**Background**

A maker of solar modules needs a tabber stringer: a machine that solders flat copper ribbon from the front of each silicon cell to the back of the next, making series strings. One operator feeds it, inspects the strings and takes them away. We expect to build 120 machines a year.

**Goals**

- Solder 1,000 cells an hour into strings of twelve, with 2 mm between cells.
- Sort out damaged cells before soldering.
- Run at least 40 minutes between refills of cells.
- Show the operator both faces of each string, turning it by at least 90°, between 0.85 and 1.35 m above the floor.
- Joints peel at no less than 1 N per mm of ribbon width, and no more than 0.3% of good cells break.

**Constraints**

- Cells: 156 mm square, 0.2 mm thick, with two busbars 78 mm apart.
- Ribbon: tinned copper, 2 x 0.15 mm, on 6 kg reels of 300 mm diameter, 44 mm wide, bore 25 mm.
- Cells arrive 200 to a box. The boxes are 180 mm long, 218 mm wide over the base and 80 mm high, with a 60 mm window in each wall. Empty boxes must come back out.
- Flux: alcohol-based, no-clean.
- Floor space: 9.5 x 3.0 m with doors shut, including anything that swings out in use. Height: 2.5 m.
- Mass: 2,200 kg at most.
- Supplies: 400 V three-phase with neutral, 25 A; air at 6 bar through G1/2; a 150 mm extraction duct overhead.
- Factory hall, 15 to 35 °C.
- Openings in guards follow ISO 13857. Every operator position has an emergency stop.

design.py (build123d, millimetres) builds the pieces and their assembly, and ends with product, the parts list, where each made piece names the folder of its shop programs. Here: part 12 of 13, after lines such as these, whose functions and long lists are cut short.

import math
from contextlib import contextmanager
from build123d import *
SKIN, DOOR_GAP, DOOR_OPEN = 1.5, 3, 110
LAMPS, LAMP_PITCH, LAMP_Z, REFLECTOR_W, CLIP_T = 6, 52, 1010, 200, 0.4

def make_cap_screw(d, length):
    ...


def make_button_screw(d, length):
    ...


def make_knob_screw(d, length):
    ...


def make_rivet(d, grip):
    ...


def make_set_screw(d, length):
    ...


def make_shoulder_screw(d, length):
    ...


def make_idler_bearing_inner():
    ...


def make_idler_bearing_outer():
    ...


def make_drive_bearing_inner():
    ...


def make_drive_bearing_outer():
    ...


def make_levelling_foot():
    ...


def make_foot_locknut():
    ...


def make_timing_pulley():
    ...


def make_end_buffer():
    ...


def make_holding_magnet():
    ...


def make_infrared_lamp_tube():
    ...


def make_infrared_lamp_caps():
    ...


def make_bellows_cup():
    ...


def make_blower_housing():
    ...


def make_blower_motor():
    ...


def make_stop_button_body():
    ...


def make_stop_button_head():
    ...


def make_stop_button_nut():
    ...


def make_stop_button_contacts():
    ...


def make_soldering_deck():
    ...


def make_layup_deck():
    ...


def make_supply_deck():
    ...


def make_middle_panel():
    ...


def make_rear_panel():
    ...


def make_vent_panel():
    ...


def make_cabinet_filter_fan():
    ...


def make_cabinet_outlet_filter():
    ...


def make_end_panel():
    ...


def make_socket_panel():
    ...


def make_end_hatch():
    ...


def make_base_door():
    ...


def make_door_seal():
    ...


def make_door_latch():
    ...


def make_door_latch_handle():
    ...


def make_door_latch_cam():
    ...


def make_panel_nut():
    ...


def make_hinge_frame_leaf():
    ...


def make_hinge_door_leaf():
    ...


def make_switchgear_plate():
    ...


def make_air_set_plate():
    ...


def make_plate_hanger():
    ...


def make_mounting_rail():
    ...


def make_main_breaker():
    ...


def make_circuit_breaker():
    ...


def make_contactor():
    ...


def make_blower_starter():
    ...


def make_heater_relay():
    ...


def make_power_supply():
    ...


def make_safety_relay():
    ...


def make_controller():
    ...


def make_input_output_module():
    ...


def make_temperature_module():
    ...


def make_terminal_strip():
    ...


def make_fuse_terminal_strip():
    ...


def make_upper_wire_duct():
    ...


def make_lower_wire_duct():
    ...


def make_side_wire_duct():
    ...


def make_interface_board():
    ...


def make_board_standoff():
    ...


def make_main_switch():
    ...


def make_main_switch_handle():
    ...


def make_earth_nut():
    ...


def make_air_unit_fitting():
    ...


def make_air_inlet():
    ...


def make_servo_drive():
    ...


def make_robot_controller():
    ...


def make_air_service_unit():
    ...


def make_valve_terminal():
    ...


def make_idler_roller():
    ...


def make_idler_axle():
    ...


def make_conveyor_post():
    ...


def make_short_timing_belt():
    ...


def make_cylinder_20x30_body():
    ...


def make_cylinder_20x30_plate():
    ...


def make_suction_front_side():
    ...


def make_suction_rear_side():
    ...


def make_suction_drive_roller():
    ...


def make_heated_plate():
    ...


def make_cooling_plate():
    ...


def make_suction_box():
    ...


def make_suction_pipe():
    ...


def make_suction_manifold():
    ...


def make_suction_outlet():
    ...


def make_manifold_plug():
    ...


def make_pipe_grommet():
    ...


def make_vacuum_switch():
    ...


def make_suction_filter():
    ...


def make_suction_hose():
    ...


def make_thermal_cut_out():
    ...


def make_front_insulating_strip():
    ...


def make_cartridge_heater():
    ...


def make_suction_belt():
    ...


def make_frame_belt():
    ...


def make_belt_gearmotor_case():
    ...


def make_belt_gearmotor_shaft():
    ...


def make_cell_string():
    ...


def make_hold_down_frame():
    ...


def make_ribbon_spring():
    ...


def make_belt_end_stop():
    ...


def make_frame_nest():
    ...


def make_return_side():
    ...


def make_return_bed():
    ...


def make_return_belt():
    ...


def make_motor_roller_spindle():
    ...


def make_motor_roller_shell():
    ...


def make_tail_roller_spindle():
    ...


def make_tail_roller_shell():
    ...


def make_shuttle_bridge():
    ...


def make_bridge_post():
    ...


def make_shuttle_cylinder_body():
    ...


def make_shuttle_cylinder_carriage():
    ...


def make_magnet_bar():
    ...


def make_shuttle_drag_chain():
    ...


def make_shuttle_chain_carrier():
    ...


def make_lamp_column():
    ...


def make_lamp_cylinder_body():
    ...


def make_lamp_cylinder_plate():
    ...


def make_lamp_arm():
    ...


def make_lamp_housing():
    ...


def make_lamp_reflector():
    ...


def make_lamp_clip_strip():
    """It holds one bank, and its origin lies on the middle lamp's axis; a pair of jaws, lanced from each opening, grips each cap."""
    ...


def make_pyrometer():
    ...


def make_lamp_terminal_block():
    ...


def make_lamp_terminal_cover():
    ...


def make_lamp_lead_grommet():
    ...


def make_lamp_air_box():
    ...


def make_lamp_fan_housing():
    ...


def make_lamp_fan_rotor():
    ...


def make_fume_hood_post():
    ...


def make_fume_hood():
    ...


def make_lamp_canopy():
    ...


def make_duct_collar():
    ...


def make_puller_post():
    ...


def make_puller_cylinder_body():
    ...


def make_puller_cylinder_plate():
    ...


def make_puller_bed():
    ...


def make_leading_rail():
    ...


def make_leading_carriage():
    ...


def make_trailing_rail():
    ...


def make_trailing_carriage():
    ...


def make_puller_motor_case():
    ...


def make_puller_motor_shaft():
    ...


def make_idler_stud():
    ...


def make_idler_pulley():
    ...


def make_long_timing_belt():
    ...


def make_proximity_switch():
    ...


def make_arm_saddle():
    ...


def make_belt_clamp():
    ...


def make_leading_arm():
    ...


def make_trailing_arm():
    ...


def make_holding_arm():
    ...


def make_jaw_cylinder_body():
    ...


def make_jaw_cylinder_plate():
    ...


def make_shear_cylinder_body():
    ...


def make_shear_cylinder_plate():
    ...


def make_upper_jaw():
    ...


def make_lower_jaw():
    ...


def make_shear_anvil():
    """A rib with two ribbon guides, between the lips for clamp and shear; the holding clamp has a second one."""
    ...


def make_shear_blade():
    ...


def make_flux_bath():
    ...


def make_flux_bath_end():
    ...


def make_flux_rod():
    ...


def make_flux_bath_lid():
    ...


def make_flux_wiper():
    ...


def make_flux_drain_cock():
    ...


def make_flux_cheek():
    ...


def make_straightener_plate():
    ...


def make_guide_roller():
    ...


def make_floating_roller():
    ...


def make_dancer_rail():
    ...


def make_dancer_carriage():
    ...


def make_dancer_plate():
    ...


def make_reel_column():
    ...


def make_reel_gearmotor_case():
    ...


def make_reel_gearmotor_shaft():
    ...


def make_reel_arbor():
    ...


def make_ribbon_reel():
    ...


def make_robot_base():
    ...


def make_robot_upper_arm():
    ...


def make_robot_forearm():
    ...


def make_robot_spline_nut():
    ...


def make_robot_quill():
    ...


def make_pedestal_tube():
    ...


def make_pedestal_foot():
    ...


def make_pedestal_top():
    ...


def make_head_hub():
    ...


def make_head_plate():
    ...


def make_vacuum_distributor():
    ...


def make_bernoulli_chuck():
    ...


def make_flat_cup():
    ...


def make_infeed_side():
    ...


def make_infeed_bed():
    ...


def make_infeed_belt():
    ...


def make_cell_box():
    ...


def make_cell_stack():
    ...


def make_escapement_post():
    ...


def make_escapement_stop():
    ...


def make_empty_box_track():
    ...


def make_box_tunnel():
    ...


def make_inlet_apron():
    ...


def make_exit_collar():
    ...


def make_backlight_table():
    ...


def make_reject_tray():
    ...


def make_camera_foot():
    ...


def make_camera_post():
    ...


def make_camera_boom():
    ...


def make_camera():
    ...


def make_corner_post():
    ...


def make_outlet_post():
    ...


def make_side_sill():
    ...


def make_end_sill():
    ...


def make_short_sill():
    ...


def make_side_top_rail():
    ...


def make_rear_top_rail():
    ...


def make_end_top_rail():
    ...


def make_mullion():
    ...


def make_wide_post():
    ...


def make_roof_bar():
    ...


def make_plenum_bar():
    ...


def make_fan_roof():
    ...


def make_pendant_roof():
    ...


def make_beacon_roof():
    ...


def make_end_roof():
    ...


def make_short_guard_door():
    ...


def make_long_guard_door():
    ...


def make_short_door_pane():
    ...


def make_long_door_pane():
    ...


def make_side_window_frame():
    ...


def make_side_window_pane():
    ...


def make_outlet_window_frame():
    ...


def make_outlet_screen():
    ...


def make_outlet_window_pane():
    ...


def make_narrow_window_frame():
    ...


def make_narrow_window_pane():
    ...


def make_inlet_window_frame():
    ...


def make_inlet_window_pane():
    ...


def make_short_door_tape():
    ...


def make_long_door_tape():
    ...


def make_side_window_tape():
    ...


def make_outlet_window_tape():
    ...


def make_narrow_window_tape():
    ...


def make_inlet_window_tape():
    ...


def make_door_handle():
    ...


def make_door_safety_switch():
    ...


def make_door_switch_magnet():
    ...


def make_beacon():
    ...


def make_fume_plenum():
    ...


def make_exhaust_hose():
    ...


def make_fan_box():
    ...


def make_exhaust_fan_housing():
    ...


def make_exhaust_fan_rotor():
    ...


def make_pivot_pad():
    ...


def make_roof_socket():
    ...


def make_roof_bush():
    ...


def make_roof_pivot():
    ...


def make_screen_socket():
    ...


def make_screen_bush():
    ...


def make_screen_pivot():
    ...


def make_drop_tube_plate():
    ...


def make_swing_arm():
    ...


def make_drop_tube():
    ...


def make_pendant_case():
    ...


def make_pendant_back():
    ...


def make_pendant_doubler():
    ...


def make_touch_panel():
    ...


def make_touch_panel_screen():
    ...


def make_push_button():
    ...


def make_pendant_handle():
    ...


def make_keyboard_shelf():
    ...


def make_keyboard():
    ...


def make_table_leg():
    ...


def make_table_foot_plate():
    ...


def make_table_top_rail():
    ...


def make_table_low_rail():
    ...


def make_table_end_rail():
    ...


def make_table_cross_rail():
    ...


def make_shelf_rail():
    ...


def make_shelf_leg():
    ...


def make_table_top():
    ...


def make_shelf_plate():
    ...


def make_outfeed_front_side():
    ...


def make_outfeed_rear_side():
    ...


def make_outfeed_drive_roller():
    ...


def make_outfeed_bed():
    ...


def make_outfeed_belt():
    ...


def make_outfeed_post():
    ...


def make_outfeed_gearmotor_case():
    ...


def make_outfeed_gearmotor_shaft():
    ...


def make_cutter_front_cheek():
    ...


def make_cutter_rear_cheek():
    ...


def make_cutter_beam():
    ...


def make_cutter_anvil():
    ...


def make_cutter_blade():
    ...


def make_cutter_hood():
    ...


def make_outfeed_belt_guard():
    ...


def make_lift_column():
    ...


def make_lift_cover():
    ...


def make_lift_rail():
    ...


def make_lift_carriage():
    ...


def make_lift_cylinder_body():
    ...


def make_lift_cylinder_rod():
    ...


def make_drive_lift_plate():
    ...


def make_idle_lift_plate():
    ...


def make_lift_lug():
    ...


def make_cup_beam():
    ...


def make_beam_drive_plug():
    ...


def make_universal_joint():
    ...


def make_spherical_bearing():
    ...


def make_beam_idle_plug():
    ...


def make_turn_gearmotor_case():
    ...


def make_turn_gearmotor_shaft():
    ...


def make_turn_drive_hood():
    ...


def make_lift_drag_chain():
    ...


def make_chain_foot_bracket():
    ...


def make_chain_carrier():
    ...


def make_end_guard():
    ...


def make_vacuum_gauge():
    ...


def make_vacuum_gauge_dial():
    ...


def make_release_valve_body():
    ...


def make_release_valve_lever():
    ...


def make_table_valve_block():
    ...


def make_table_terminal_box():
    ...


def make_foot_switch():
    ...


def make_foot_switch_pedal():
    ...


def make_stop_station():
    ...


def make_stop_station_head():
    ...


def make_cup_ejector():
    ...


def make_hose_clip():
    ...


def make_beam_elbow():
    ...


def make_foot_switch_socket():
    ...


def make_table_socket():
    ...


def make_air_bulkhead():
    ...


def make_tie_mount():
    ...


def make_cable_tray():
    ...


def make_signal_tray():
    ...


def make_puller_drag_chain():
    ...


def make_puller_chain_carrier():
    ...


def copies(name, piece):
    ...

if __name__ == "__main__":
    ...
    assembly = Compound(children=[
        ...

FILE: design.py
        *copies("Base door", make_base_door()),  # Base door
        *copies("Hinge frame leaf", make_hinge_frame_leaf()),  # Hinge frame leaf
        *copies("Hinge door leaf", make_hinge_door_leaf()),  # Hinge door leaf
        *copies("Door latch", make_door_latch()),  # Door latch
        *copies("Door latch handle", make_door_latch_handle()),  # Door latch handle
        *copies("Panel nut", make_panel_nut()),  # Panel nut
        *copies("Door latch cam", make_door_latch_cam()),  # Door latch cam
        *copies("Door seal", make_door_seal()),  # Door seal
        *copies("Foot locknut", make_foot_locknut()),  # Foot locknut
        *copies("Levelling foot", make_levelling_foot()),  # Levelling foot
        *copies("Soldering deck", make_soldering_deck()),  # Soldering deck
        *copies("Layup deck", make_layup_deck()),  # Layup deck
        *copies("Supply deck", make_supply_deck()),  # Supply deck
        *copies("Suction manifold", make_suction_manifold()),  # Suction manifold
        *copies("Suction outlet", make_suction_outlet()),  # Suction outlet
        *copies("Manifold plug", make_manifold_plug()),  # Manifold plug
        *copies("Pipe grommet", make_pipe_grommet()),  # Pipe grommet
        *copies("Vacuum switch", make_vacuum_switch()),  # Vacuum switch
        *copies("Conveyor post", make_conveyor_post()),  # Conveyor post
        *copies("Suction box", make_suction_box()),  # Suction box
        *copies("Suction pipe", make_suction_pipe()),  # Suction pipe
        *copies("Heated plate", make_heated_plate()),  # Heated plate
        *copies("Thermal cut-out", make_thermal_cut_out()),  # Thermal cut-out
        *copies("Cooling plate", make_cooling_plate()),  # Cooling plate
        *copies("Front insulating strip", make_front_insulating_strip()),  # Front insulating strip
        *copies("Suction drive roller", make_suction_drive_roller()),  # Suction drive roller
        *copies("Drive bearing outer", make_drive_bearing_outer()),  # Drive bearing outer
        *copies("Drive bearing inner", make_drive_bearing_inner()),  # Drive bearing inner
        *copies("Idler axle", make_idler_axle()),  # Idler axle
        *copies("Idler roller", make_idler_roller()),  # Idler roller
        *copies("Idler bearing outer", make_idler_bearing_outer()),  # Idler bearing outer
        *copies("Idler bearing inner", make_idler_bearing_inner()),  # Idler bearing inner
        *copies("Suction belt", make_suction_belt()),  # Suction belt
        *copies("Frame belt", make_frame_belt()),  # Frame belt
        *copies("Suction front side", make_suction_front_side()),  # Suction front side
        *copies("Suction rear side", make_suction_rear_side()),  # Suction rear side
        *copies("Cartridge heater", make_cartridge_heater()),  # Cartridge heater
        *copies("Belt gearmotor case", make_belt_gearmotor_case()),  # Belt gearmotor case
        *copies("Belt gearmotor shaft", make_belt_gearmotor_shaft()),  # Belt gearmotor shaft
        *copies("Return bed", make_return_bed()),  # Return bed
        *copies("Return side", make_return_side()),  # Return side
        *copies("Motor roller spindle", make_motor_roller_spindle()),  # Motor roller spindle
        *copies("Motor roller shell", make_motor_roller_shell()),  # Motor roller shell
        *copies("Tail roller spindle", make_tail_roller_spindle()),  # Tail roller spindle
        *copies("Tail roller shell", make_tail_roller_shell()),  # Tail roller shell
        *copies("Return belt", make_return_belt()),  # Return belt
        *copies("Frame nest", make_frame_nest()),  # Frame nest
        *copies("Cell string", make_cell_string()),  # Cell string
        *copies("Hold-down frame", make_hold_down_frame()),  # Hold-down frame
        *copies("Ribbon spring", make_ribbon_spring()),  # Ribbon spring
        *copies("Bridge post", make_bridge_post()),  # Bridge post
        *copies("Shuttle bridge", make_shuttle_bridge()),  # Shuttle bridge
        *copies("Shuttle cylinder body", make_shuttle_cylinder_body()),  # Shuttle cylinder body
        *copies("Shuttle cylinder carriage", make_shuttle_cylinder_carriage()),  # Shuttle cylinder carriage
        *copies("Cylinder 20x30 body", make_cylinder_20x30_body()),  # Cylinder 20x30 body
        *copies("Cylinder 20x30 plate", make_cylinder_20x30_plate()),  # Cylinder 20x30 plate
        *copies("Magnet bar", make_magnet_bar()),  # Magnet bar
        *copies("Holding magnet", make_holding_magnet()),  # Holding magnet
        *copies("Shuttle drag chain", make_shuttle_drag_chain()),  # Shuttle drag chain
        *copies("Shuttle chain carrier", make_shuttle_chain_carrier()),  # Shuttle chain carrier
        *copies("Tie mount", make_tie_mount()),  # Tie mount
        *copies("Lamp column", make_lamp_column()),  # Lamp column
        *copies("Lamp cylinder body", make_lamp_cylinder_body()),  # Lamp cylinder body
        *copies("Lamp cylinder plate", make_lamp_cylinder_plate()),  # Lamp cylinder plate
        *copies("Lamp reflector", make_lamp_reflector()),  # Lamp reflector
        *copies("Lamp clip strip", make_lamp_clip_strip()),  # Lamp clip strip
        *copies("Infrared lamp caps", make_infrared_lamp_caps()),  # Infrared lamp caps
        *copies("Infrared lamp tube", make_infrared_lamp_tube()),  # Infrared lamp tube
        *copies("Lamp housing", make_lamp_housing()),  # Lamp housing
        *copies("Lamp air box", make_lamp_air_box()),  # Lamp air box
        *copies("Lamp fan housing", make_lamp_fan_housing()),  # Lamp fan housing
        *copies("Lamp fan rotor", make_lamp_fan_rotor()),  # Lamp fan rotor
        *copies("Lamp arm", make_lamp_arm()),  # Lamp arm
        *copies("Fume hood post", make_fume_hood_post()),  # Fume hood post
        *copies("Fume hood", make_fume_hood()),  # Fume hood
        *copies("Lamp canopy", make_lamp_canopy()),  # Lamp canopy
        *copies("Duct collar", make_duct_collar()),  # Duct collar
        *copies("Puller post", make_puller_post()),  # Puller post
        *copies("Puller cylinder body", make_puller_cylinder_body()),  # Puller cylinder body
        *copies("Puller cylinder plate", make_puller_cylinder_plate()),  # Puller cylinder plate
        *copies("Puller bed", make_puller_bed()),  # Puller bed
        *copies("Leading rail", make_leading_rail()),  # Leading rail
        *copies("Leading carriage", make_leading_carriage()),  # Leading carriage
        *copies("End buffer", make_end_buffer()),  # End buffer
        *copies("Proximity switch", make_proximity_switch()),  # Proximity switch
        *copies("Puller motor case", make_puller_motor_case()),  # Puller motor case
        *copies("Puller motor shaft", make_puller_motor_shaft()),  # Puller motor shaft
        *copies("Timing pulley", make_timing_pulley()),  # Timing pulley
        *copies("Idler stud", make_idler_stud()),  # Idler stud
        *copies("Idler pulley", make_idler_pulley()),  # Idler pulley
        *copies("Long timing belt", make_long_timing_belt()),  # Long timing belt
        *copies("Arm saddle", make_arm_saddle()),  # Arm saddle
        *copies("Belt clamp", make_belt_clamp()),  # Belt clamp
        *copies("Leading arm", make_leading_arm()),  # Leading arm
        *copies("Lower jaw", make_lower_jaw()),  # Lower jaw
        *copies("Jaw cylinder body", make_jaw_cylinder_body()),  # Jaw cylinder body
        *copies("Jaw cylinder plate", make_jaw_cylinder_plate()),  # Jaw cylinder plate
        *copies("Upper jaw", make_upper_jaw()),  # Upper jaw
        *copies("Trailing rail", make_trailing_rail()),  # Trailing rail
        *copies("Trailing carriage", make_trailing_carriage()),  # Trailing carriage
        *copies("Short timing belt", make_short_timing_belt()),  # Short timing belt
        *copies("Trailing arm", make_trailing_arm()),  # Trailing arm
        *copies("Shear anvil", make_shear_anvil()),  # Shear anvil
        *copies("Shear cylinder body", make_shear_cylinder_body()),  # Shear cylinder body
        *copies("Shear cylinder plate", make_shear_cylinder_plate()),  # Shear cylinder plate
        *copies("Shear blade", make_shear_blade()),  # Shear blade
        *copies("Holding arm", make_holding_arm()),  # Holding arm
        *copies("Puller drag chain", make_puller_drag_chain()),  # Puller drag chain
        *copies("Puller chain carrier", make_puller_chain_carrier()),  # Puller chain carrier
        *copies("Flux cheek", make_flux_cheek()),  # Flux cheek
        *copies("Flux bath", make_flux_bath()),  # Flux bath
        *copies("Flux bath end", make_flux_bath_end()),  # Flux bath end
        *copies("Flux rod", make_flux_rod()),  # Flux rod
        *copies("Flux drain cock", make_flux_drain_cock()),  # Flux drain cock
        *copies("Flux wiper", make_flux_wiper()),  # Flux wiper
        *copies("Flux bath lid", make_flux_bath_lid()),  # Flux bath lid
        *copies("Straightener plate", make_straightener_plate()),  # Straightener plate
        *copies("Reel column", make_reel_column()),  # Reel column
        *copies("Guide roller", make_guide_roller()),  # Guide roller
        *copies("Dancer rail", make_dancer_rail()),  # Dancer rail
        *copies("Dancer carriage", make_dancer_carriage()),  # Dancer carriage
        *copies("Dancer plate", make_dancer_plate()),  # Dancer plate
        *copies("Floating roller", make_floating_roller()),  # Floating roller
        *copies("Reel gearmotor case", make_reel_gearmotor_case()),  # Reel gearmotor case
        *copies("Reel gearmotor shaft", make_reel_gearmotor_shaft()),  # Reel gearmotor shaft
        *copies("Reel arbor", make_reel_arbor()),  # Reel arbor
        *copies("Ribbon reel", make_ribbon_reel()),  # Ribbon reel
        *copies("Infeed bed", make_infeed_bed()),  # Infeed bed
        *copies("Infeed side", make_infeed_side()),  # Infeed side
        *copies("Infeed belt", make_infeed_belt()),  # Infeed belt
        *copies("Belt end stop", make_belt_end_stop()),  # Belt end stop
        *copies("Cell box", make_cell_box()),  # Cell box
        *copies("Cell stack", make_cell_stack()),  # Cell stack
        *copies("Escapement post", make_escapement_post()),  # Escapement post
        *copies("Escapement stop", make_escapement_stop()),  # Escapement stop
        *copies("Empty box track", make_empty_box_track()),  # Empty box track
        *copies("Backlight table", make_backlight_table()),  # Backlight table

        *copies("Reject tray", make_reject_tray()),  # Reject tray
        *copies("Camera foot", make_camera_foot()),  # Camera foot
        *copies("Camera post", make_camera_post()),  # Camera post
        *copies("Camera boom", make_camera_boom()),  # Camera boom
        *copies("Camera", make_camera()),  # Camera
        *copies("Pedestal foot", make_pedestal_foot()),  # Pedestal foot
        *copies("Pedestal tube", make_pedestal_tube()),  # Pedestal tube
        *copies("Pedestal top", make_pedestal_top()),  # Pedestal top
        *copies("Robot base", make_robot_base()),  # Robot base
        *copies("Robot upper arm", make_robot_upper_arm()),  # Robot upper arm
        *copies("Robot forearm", make_robot_forearm()),  # Robot forearm
        *copies("Robot spline nut", make_robot_spline_nut()),  # Robot spline nut
        *copies("Robot quill", make_robot_quill()),  # Robot quill
        *copies("Head plate", make_head_plate()),  # Head plate
        *copies("Head hub", make_head_hub()),  # Head hub
        *copies("Flat cup", make_flat_cup()),  # Flat cup
        *copies("Bernoulli chuck", make_bernoulli_chuck()),  # Bernoulli chuck
        *copies("Vacuum distributor", make_vacuum_distributor()),  # Vacuum distributor
        *copies("Cable tray", make_cable_tray()),  # Cable tray
        *copies("Signal tray", make_signal_tray()),  # Signal tray
        *copies("Main switch", make_main_switch()),  # Main switch
        *copies("Main switch handle", make_main_switch_handle()),  # Main switch handle
        *copies("Switchgear plate", make_switchgear_plate()),  # Switchgear plate
        *copies("Mounting rail", make_mounting_rail()),  # Mounting rail
        *copies("Upper wire duct", make_upper_wire_duct()),  # Upper wire duct
        *copies("Lower wire duct", make_lower_wire_duct()),  # Lower wire duct
        *copies("Side wire duct", make_side_wire_duct()),  # Side wire duct
        *copies("Terminal strip", make_terminal_strip()),  # Terminal strip
        *copies("Main breaker", make_main_breaker()),  # Main breaker
        *copies("Contactor", make_contactor()),  # Contactor
        *copies("Circuit breaker", make_circuit_breaker()),  # Circuit breaker
        *copies("Blower starter", make_blower_starter()),  # Blower starter
        *copies("Heater relay", make_heater_relay()),  # Heater relay
        *copies("Power supply", make_power_supply()),  # Power supply
        *copies("Fuse terminal strip", make_fuse_terminal_strip()),  # Fuse terminal strip
        *copies("Safety relay", make_safety_relay()),  # Safety relay
        *copies("Controller", make_controller()),  # Controller
        *copies("Input output module", make_input_output_module()),  # Input output module
        *copies("Temperature module", make_temperature_module()),  # Temperature module
        *copies("Servo drive", make_servo_drive()),  # Servo drive
        *copies("Board standoff", make_board_standoff()),  # Board standoff
        *copies("Interface board", make_interface_board()),  # Interface board
        *copies("Plate hanger", make_plate_hanger()),  # Plate hanger
        *copies("Robot controller", make_robot_controller()),  # Robot controller
        *copies("Blower housing", make_blower_housing()),  # Blower housing
        *copies("Blower motor", make_blower_motor()),  # Blower motor
        *copies("Air set plate", make_air_set_plate()),  # Air set plate
        *copies("Air service unit", make_air_service_unit()),  # Air service unit
        *copies("Air unit fitting", make_air_unit_fitting()),  # Air unit fitting
        *copies("Valve terminal", make_valve_terminal()),  # Valve terminal
        *copies("Exhaust hose", make_exhaust_hose()),  # Exhaust hose
        *copies("Outlet post", make_outlet_post()),  # Outlet post
        *copies("Side sill", make_side_sill()),  # Side sill
        *copies("Mullion", make_mullion()),  # Mullion
        *copies("Side top rail", make_side_top_rail()),  # Side top rail
        *copies("Corner post", make_corner_post()),  # Corner post
        *copies("Short sill", make_short_sill()),  # Short sill
        *copies("End top rail", make_end_top_rail()),  # End top rail
        *copies("End sill", make_end_sill()),  # End sill
        *copies("Rear top rail", make_rear_top_rail()),  # Rear top rail
        *copies("Wide post", make_wide_post()),  # Wide post
        *copies("Plenum bar", make_plenum_bar()),  # Plenum bar
        *copies("Roof bar", make_roof_bar()),  # Roof bar
        *copies("Pivot pad", make_pivot_pad()),  # Pivot pad
        *copies("Side window frame", make_side_window_frame()),  # Side window frame
        *copies("Outlet window frame", make_outlet_window_frame()),  # Outlet window frame
        *copies("Narrow window frame", make_narrow_window_frame()),  # Narrow window frame
        *copies("Inlet window frame", make_inlet_window_frame()),  # Inlet window frame
        *copies("Inlet apron", make_inlet_apron()),  # Inlet apron
        *copies("Exit collar", make_exit_collar()),  # Exit collar
        *copies("Short guard door", make_short_guard_door()),  # Short guard door
        *copies("Long guard door", make_long_guard_door()),  # Long guard door
        *copies("Side window tape", make_side_window_tape()),  # Side window tape
        *copies("Side window pane", make_side_window_pane()),  # Side window pane
        *copies("Outlet window tape", make_outlet_window_tape()),  # Outlet window tape
        *copies("Outlet window pane", make_outlet_window_pane()),  # Outlet window pane
        *copies("Narrow window tape", make_narrow_window_tape()),  # Narrow window tape
        *copies("Narrow window pane", make_narrow_window_pane()),  # Narrow window pane
        *copies("Inlet window tape", make_inlet_window_tape()),  # Inlet window tape
        *copies("Inlet window pane", make_inlet_window_pane()),  # Inlet window pane
        *copies("Short door tape", make_short_door_tape()),  # Short door tape
        *copies("Short door pane", make_short_door_pane()),  # Short door pane
        *copies("Door handle", make_door_handle()),  # Door handle
        *copies("Door switch magnet", make_door_switch_magnet()),  # Door switch magnet
        *copies("Long door tape", make_long_door_tape()),  # Long door tape
        *copies("Long door pane", make_long_door_pane()),  # Long door pane
        *copies("Door safety switch", make_door_safety_switch()),  # Door safety switch
        *copies("Stop station", make_stop_station()),  # Stop station
        *copies("Stop station head", make_stop_station_head()),  # Stop station head
        *copies("Box tunnel", make_box_tunnel()),  # Box tunnel
        *copies("Outlet screen", make_outlet_screen()),  # Outlet screen
        *copies("Fume plenum", make_fume_plenum()),  # Fume plenum
        *copies("Fan roof", make_fan_roof()),  # Fan roof
        *copies("Fan box", make_fan_box()),  # Fan box
        *copies("Exhaust fan housing", make_exhaust_fan_housing()),  # Exhaust fan housing
        *copies("Exhaust fan rotor", make_exhaust_fan_rotor()),  # Exhaust fan rotor
        *copies("Beacon roof", make_beacon_roof()),  # Beacon roof
        *copies("Beacon", make_beacon()),  # Beacon
        *copies("Pendant roof", make_pendant_roof()),  # Pendant roof
        *copies("Roof socket", make_roof_socket()),  # Roof socket
        *copies("Roof bush", make_roof_bush()),  # Roof bush
        *copies("Screen socket", make_screen_socket()),  # Screen socket
        *copies("Screen bush", make_screen_bush()),  # Screen bush
        *copies("Screen pivot", make_screen_pivot()),  # Screen pivot
        *copies("Drop tube plate", make_drop_tube_plate()),  # Drop tube plate
        *copies("Drop tube", make_drop_tube()),  # Drop tube
        *copies("Swing arm", make_swing_arm()),  # Swing arm
        *copies("Roof pivot", make_roof_pivot()),  # Roof pivot
        *copies("Pendant case", make_pendant_case()),  # Pendant case
        *copies("Pendant doubler", make_pendant_doubler()),  # Pendant doubler
        *copies("Pendant handle", make_pendant_handle()),  # Pendant handle
        *copies("Touch panel", make_touch_panel()),  # Touch panel
        *copies("Touch panel screen", make_touch_panel_screen()),  # Touch panel screen
        *copies("Push button", make_push_button()),  # Push button
        *copies("Stop button body", make_stop_button_body()),  # Stop button body
        *copies("Stop button head", make_stop_button_head()),  # Stop button head
        *copies("Stop button nut", make_stop_button_nut()),  # Stop button nut
        *copies("Stop button contacts", make_stop_button_contacts()),  # Stop button contacts
        *copies("Keyboard shelf", make_keyboard_shelf()),  # Keyboard shelf
        *copies("Keyboard", make_keyboard()),  # Keyboard
        *copies("Pendant back", make_pendant_back()),  # Pendant back
        *copies("Table leg", make_table_leg()),  # Table leg
        *copies("Table cross rail", make_table_cross_rail()),  # Table cross rail
        *copies("Table end rail", make_table_end_rail()),  # Table end rail
        *copies("Table low rail", make_table_low_rail()),  # Table low rail
        *copies("Table top rail", make_table_top_rail()),  # Table top rail
        *copies("Shelf rail", make_shelf_rail()),  # Shelf rail
        *copies("Shelf leg", make_shelf_leg()),  # Shelf leg
        *copies("Table foot plate", make_table_foot_plate()),  # Table foot plate
        *copies("Shelf plate", make_shelf_plate()),  # Shelf plate
        *copies("Table top", make_table_top()),  # Table top
        *copies("Table terminal box", make_table_terminal_box()),  # Table terminal box
        *copies("Outfeed post", make_outfeed_post()),  # Outfeed post
        *copies("Outfeed bed", make_outfeed_bed()),  # Outfeed bed
        *copies("Outfeed drive roller", make_outfeed_drive_roller()),  # Outfeed drive roller
        *copies("Outfeed belt", make_outfeed_belt()),  # Outfeed belt
        *copies("Outfeed front side", make_outfeed_front_side()),  # Outfeed front side
        *copies("Outfeed rear side", make_outfeed_rear_side()),  # Outfeed rear side
        *copies("Cutter anvil", make_cutter_anvil()),  # Cutter anvil
        *copies("Cutter beam", make_cutter_beam()),  # Cutter beam
        *copies("Cutter front cheek", make_cutter_front_cheek()),  # Cutter front cheek
        *copies("Cutter rear cheek", make_cutter_rear_cheek()),  # Cutter rear cheek
        *copies("Cutter blade", make_cutter_blade()),  # Cutter blade
        *copies("Outfeed gearmotor case", make_outfeed_gearmotor_case()),  # Outfeed gearmotor case
        *copies("Outfeed gearmotor shaft", make_outfeed_gearmotor_shaft()),  # Outfeed gearmotor shaft
        *copies("Outfeed belt guard", make_outfeed_belt_guard()),  # Outfeed belt guard
        *copies("Cutter hood", make_cutter_hood()),  # Cutter hood
        *copies("Cup beam", make_cup_beam()),  # Cup beam
        *copies("Beam drive plug", make_beam_drive_plug()),  # Beam drive plug
        *copies("Beam idle plug", make_beam_idle_plug()),  # Beam idle plug
        *copies("Bellows cup", make_bellows_cup()),  # Bellows cup
        *copies("Universal joint", make_universal_joint()),  # Universal joint
        *copies("Lift column", make_lift_column()),  # Lift column
        *copies("Lift rail", make_lift_rail()),  # Lift rail
        *copies("Lift carriage", make_lift_carriage()),  # Lift carriage
        *copies("Drive lift plate", make_drive_lift_plate()),  # Drive lift plate
        *copies("Lift lug", make_lift_lug()),  # Lift lug
        *copies("Lift cylinder body", make_lift_cylinder_body()),  # Lift cylinder body
        *copies("Lift cylinder rod", make_lift_cylinder_rod()),  # Lift cylinder rod
        *copies("Turn gearmotor case", make_turn_gearmotor_case()),  # Turn gearmotor case
        *copies("Turn gearmotor shaft", make_turn_gearmotor_shaft()),  # Turn gearmotor shaft
        *copies("Idle lift plate", make_idle_lift_plate()),  # Idle lift plate
        *copies("Spherical bearing", make_spherical_bearing()),  # Spherical bearing
        *copies("Lift cover", make_lift_cover()),  # Lift cover
        *copies("Turn drive hood", make_turn_drive_hood()),  # Turn drive hood
        *copies("Chain foot bracket", make_chain_foot_bracket()),  # Chain foot bracket
        *copies("Lift drag chain", make_lift_drag_chain()),  # Lift drag chain
        *copies("Chain carrier", make_chain_carrier()),  # Chain carrier
        *copies("End guard", make_end_guard()),  # End guard
        *copies("Vacuum gauge", make_vacuum_gauge()),  # Vacuum gauge
        *copies("Vacuum gauge dial", make_vacuum_gauge_dial()),  # Vacuum gauge dial
        *copies("Release valve body", make_release_valve_body()),  # Release valve body
        *copies("Release valve lever", make_release_valve_lever()),  # Release valve lever
        *copies("Table valve block", make_table_valve_block()),  # Table valve block
        *copies("End roof", make_end_roof()),  # End roof
        *copies("Foot switch", make_foot_switch()),  # Foot switch
        *copies("Foot switch pedal", make_foot_switch_pedal()),  # Foot switch pedal
        *copies("Socket panel", make_socket_panel()),  # Socket panel
        *copies("Foot switch socket", make_foot_switch_socket()),  # Foot switch socket
        *copies("Air bulkhead", make_air_bulkhead()),  # Air bulkhead
        *copies("Table socket", make_table_socket()),  # Table socket
        *copies("End hatch", make_end_hatch()),  # End hatch
        *copies("End panel", make_end_panel()),  # End panel
        *copies("Air inlet", make_air_inlet()),  # Air inlet
        *copies("Middle panel", make_middle_panel()),  # Middle panel
        *copies("Rear panel", make_rear_panel()),  # Rear panel
        *copies("Vent panel", make_vent_panel()),  # Vent panel
        *copies("Cabinet filter fan", make_cabinet_filter_fan()),  # Cabinet filter fan
        *copies("Cabinet outlet filter", make_cabinet_outlet_filter()),  # Cabinet outlet filter
        *copies("Cup ejector", make_cup_ejector()),  # Cup ejector
        *copies("Hose clip", make_hose_clip()),  # Hose clip
        *copies("Beam elbow", make_beam_elbow()),  # Beam elbow
        *copies("Suction filter", make_suction_filter()),  # Suction filter
        *copies("Suction hose", make_suction_hose()),  # Suction hose
        *copies("Pyrometer", make_pyrometer()),  # Pyrometer
        *copies("Lamp terminal block", make_lamp_terminal_block()),  # Lamp terminal block
        *copies("Lamp lead grommet", make_lamp_lead_grommet()),  # Lamp lead grommet
        *copies("Lamp terminal cover", make_lamp_terminal_cover()),  # Lamp terminal cover
        *copies("Earth nut", make_earth_nut()),  # Earth nut
        *copies("Button screw M4x6", make_button_screw(4, 6)),  # Button screw M4x6
        *copies("Button screw M4x8", make_button_screw(4, 8)),  # Button screw M4x8
        *copies("Button screw M5x8", make_button_screw(5, 8)),  # Button screw M5x8
        *copies("Button screw M5x12", make_button_screw(5, 12)),  # Button screw M5x12
        *copies("Button screw M6x12", make_button_screw(6, 12)),  # Button screw M6x12
        *copies("Button screw M6x16", make_button_screw(6, 16)),  # Button screw M6x16
        *copies("Cap screw M3x6", make_cap_screw(3, 6)),  # Cap screw M3x6
        *copies("Cap screw M3x10", make_cap_screw(3, 10)),  # Cap screw M3x10
        *copies("Cap screw M4x8", make_cap_screw(4, 8)),  # Cap screw M4x8
        *copies("Cap screw M4x10", make_cap_screw(4, 10)),  # Cap screw M4x10
        *copies("Cap screw M4x16", make_cap_screw(4, 16)),  # Cap screw M4x16
        *copies("Cap screw M4x30", make_cap_screw(4, 30)),  # Cap screw M4x30
        *copies("Cap screw M4x50", make_cap_screw(4, 50)),  # Cap screw M4x50
        *copies("Cap screw M5x10", make_cap_screw(5, 10)),  # Cap screw M5x10
        *copies("Cap screw M5x16", make_cap_screw(5, 16)),  # Cap screw M5x16
        *copies("Cap screw M5x20", make_cap_screw(5, 20)),  # Cap screw M5x20
        *copies("Cap screw M5x25", make_cap_screw(5, 25)),  # Cap screw M5x25
        *copies("Cap screw M5x45", make_cap_screw(5, 45)),  # Cap screw M5x45
        *copies("Cap screw M5x50", make_cap_screw(5, 50)),  # Cap screw M5x50
        *copies("Cap screw M5x65", make_cap_screw(5, 65)),  # Cap screw M5x65
        *copies("Cap screw M6x12", make_cap_screw(6, 12)),  # Cap screw M6x12
        *copies("Cap screw M6x20", make_cap_screw(6, 20)),  # Cap screw M6x20
        *copies("Cap screw M6x25", make_cap_screw(6, 25)),  # Cap screw M6x25
        *copies("Cap screw M6x60", make_cap_screw(6, 60)),  # Cap screw M6x60
        *copies("Cap screw M6x70", make_cap_screw(6, 70)),  # Cap screw M6x70
        *copies("Cap screw M8x12", make_cap_screw(8, 12)),  # Cap screw M8x12
        *copies("Cap screw M8x16", make_cap_screw(8, 16)),  # Cap screw M8x16
        *copies("Cap screw M8x20", make_cap_screw(8, 20)),  # Cap screw M8x20
        *copies("Cap screw M8x25", make_cap_screw(8, 25)),  # Cap screw M8x25
        *copies("Cap screw M8x30", make_cap_screw(8, 30)),  # Cap screw M8x30
        *copies("Cap screw M8x70", make_cap_screw(8, 70)),  # Cap screw M8x70
        *copies("Cap screw M8x140", make_cap_screw(8, 140)),  # Cap screw M8x140
        *copies("Cap screw M10x30", make_cap_screw(10, 30)),  # Cap screw M10x30
        *copies("Knob screw M6x12", make_knob_screw(6, 12)),  # Knob screw M6x12
        *copies("Knob screw M8x16", make_knob_screw(8, 16)),  # Knob screw M8x16
        *copies("Rivet 3x1.9", make_rivet(3, CLIP_T + SKIN)),  # Rivet 3x1.9
        *copies("Set screw M4x6", make_set_screw(4, 6)),  # Set screw M4x6
        *copies("Set screw M5x5", make_set_screw(5, 5)),  # Set screw M5x5
        *copies("Set screw M6x12", make_set_screw(6, 12)),  # Set screw M6x12
        *copies("Shoulder screw 6x20", make_shoulder_screw(6, 20)),  # Shoulder screw 6x20
        *copies("Shoulder screw 8x12", make_shoulder_screw(8, 12)),  # Shoulder screw 8x12
        *copies("Shoulder screw 8x40", make_shoulder_screw(8, 40)),  # Shoulder screw 8x40
    ])

    product = {
        "name": "Solar cell tabber stringer",
        "yearly": 120,
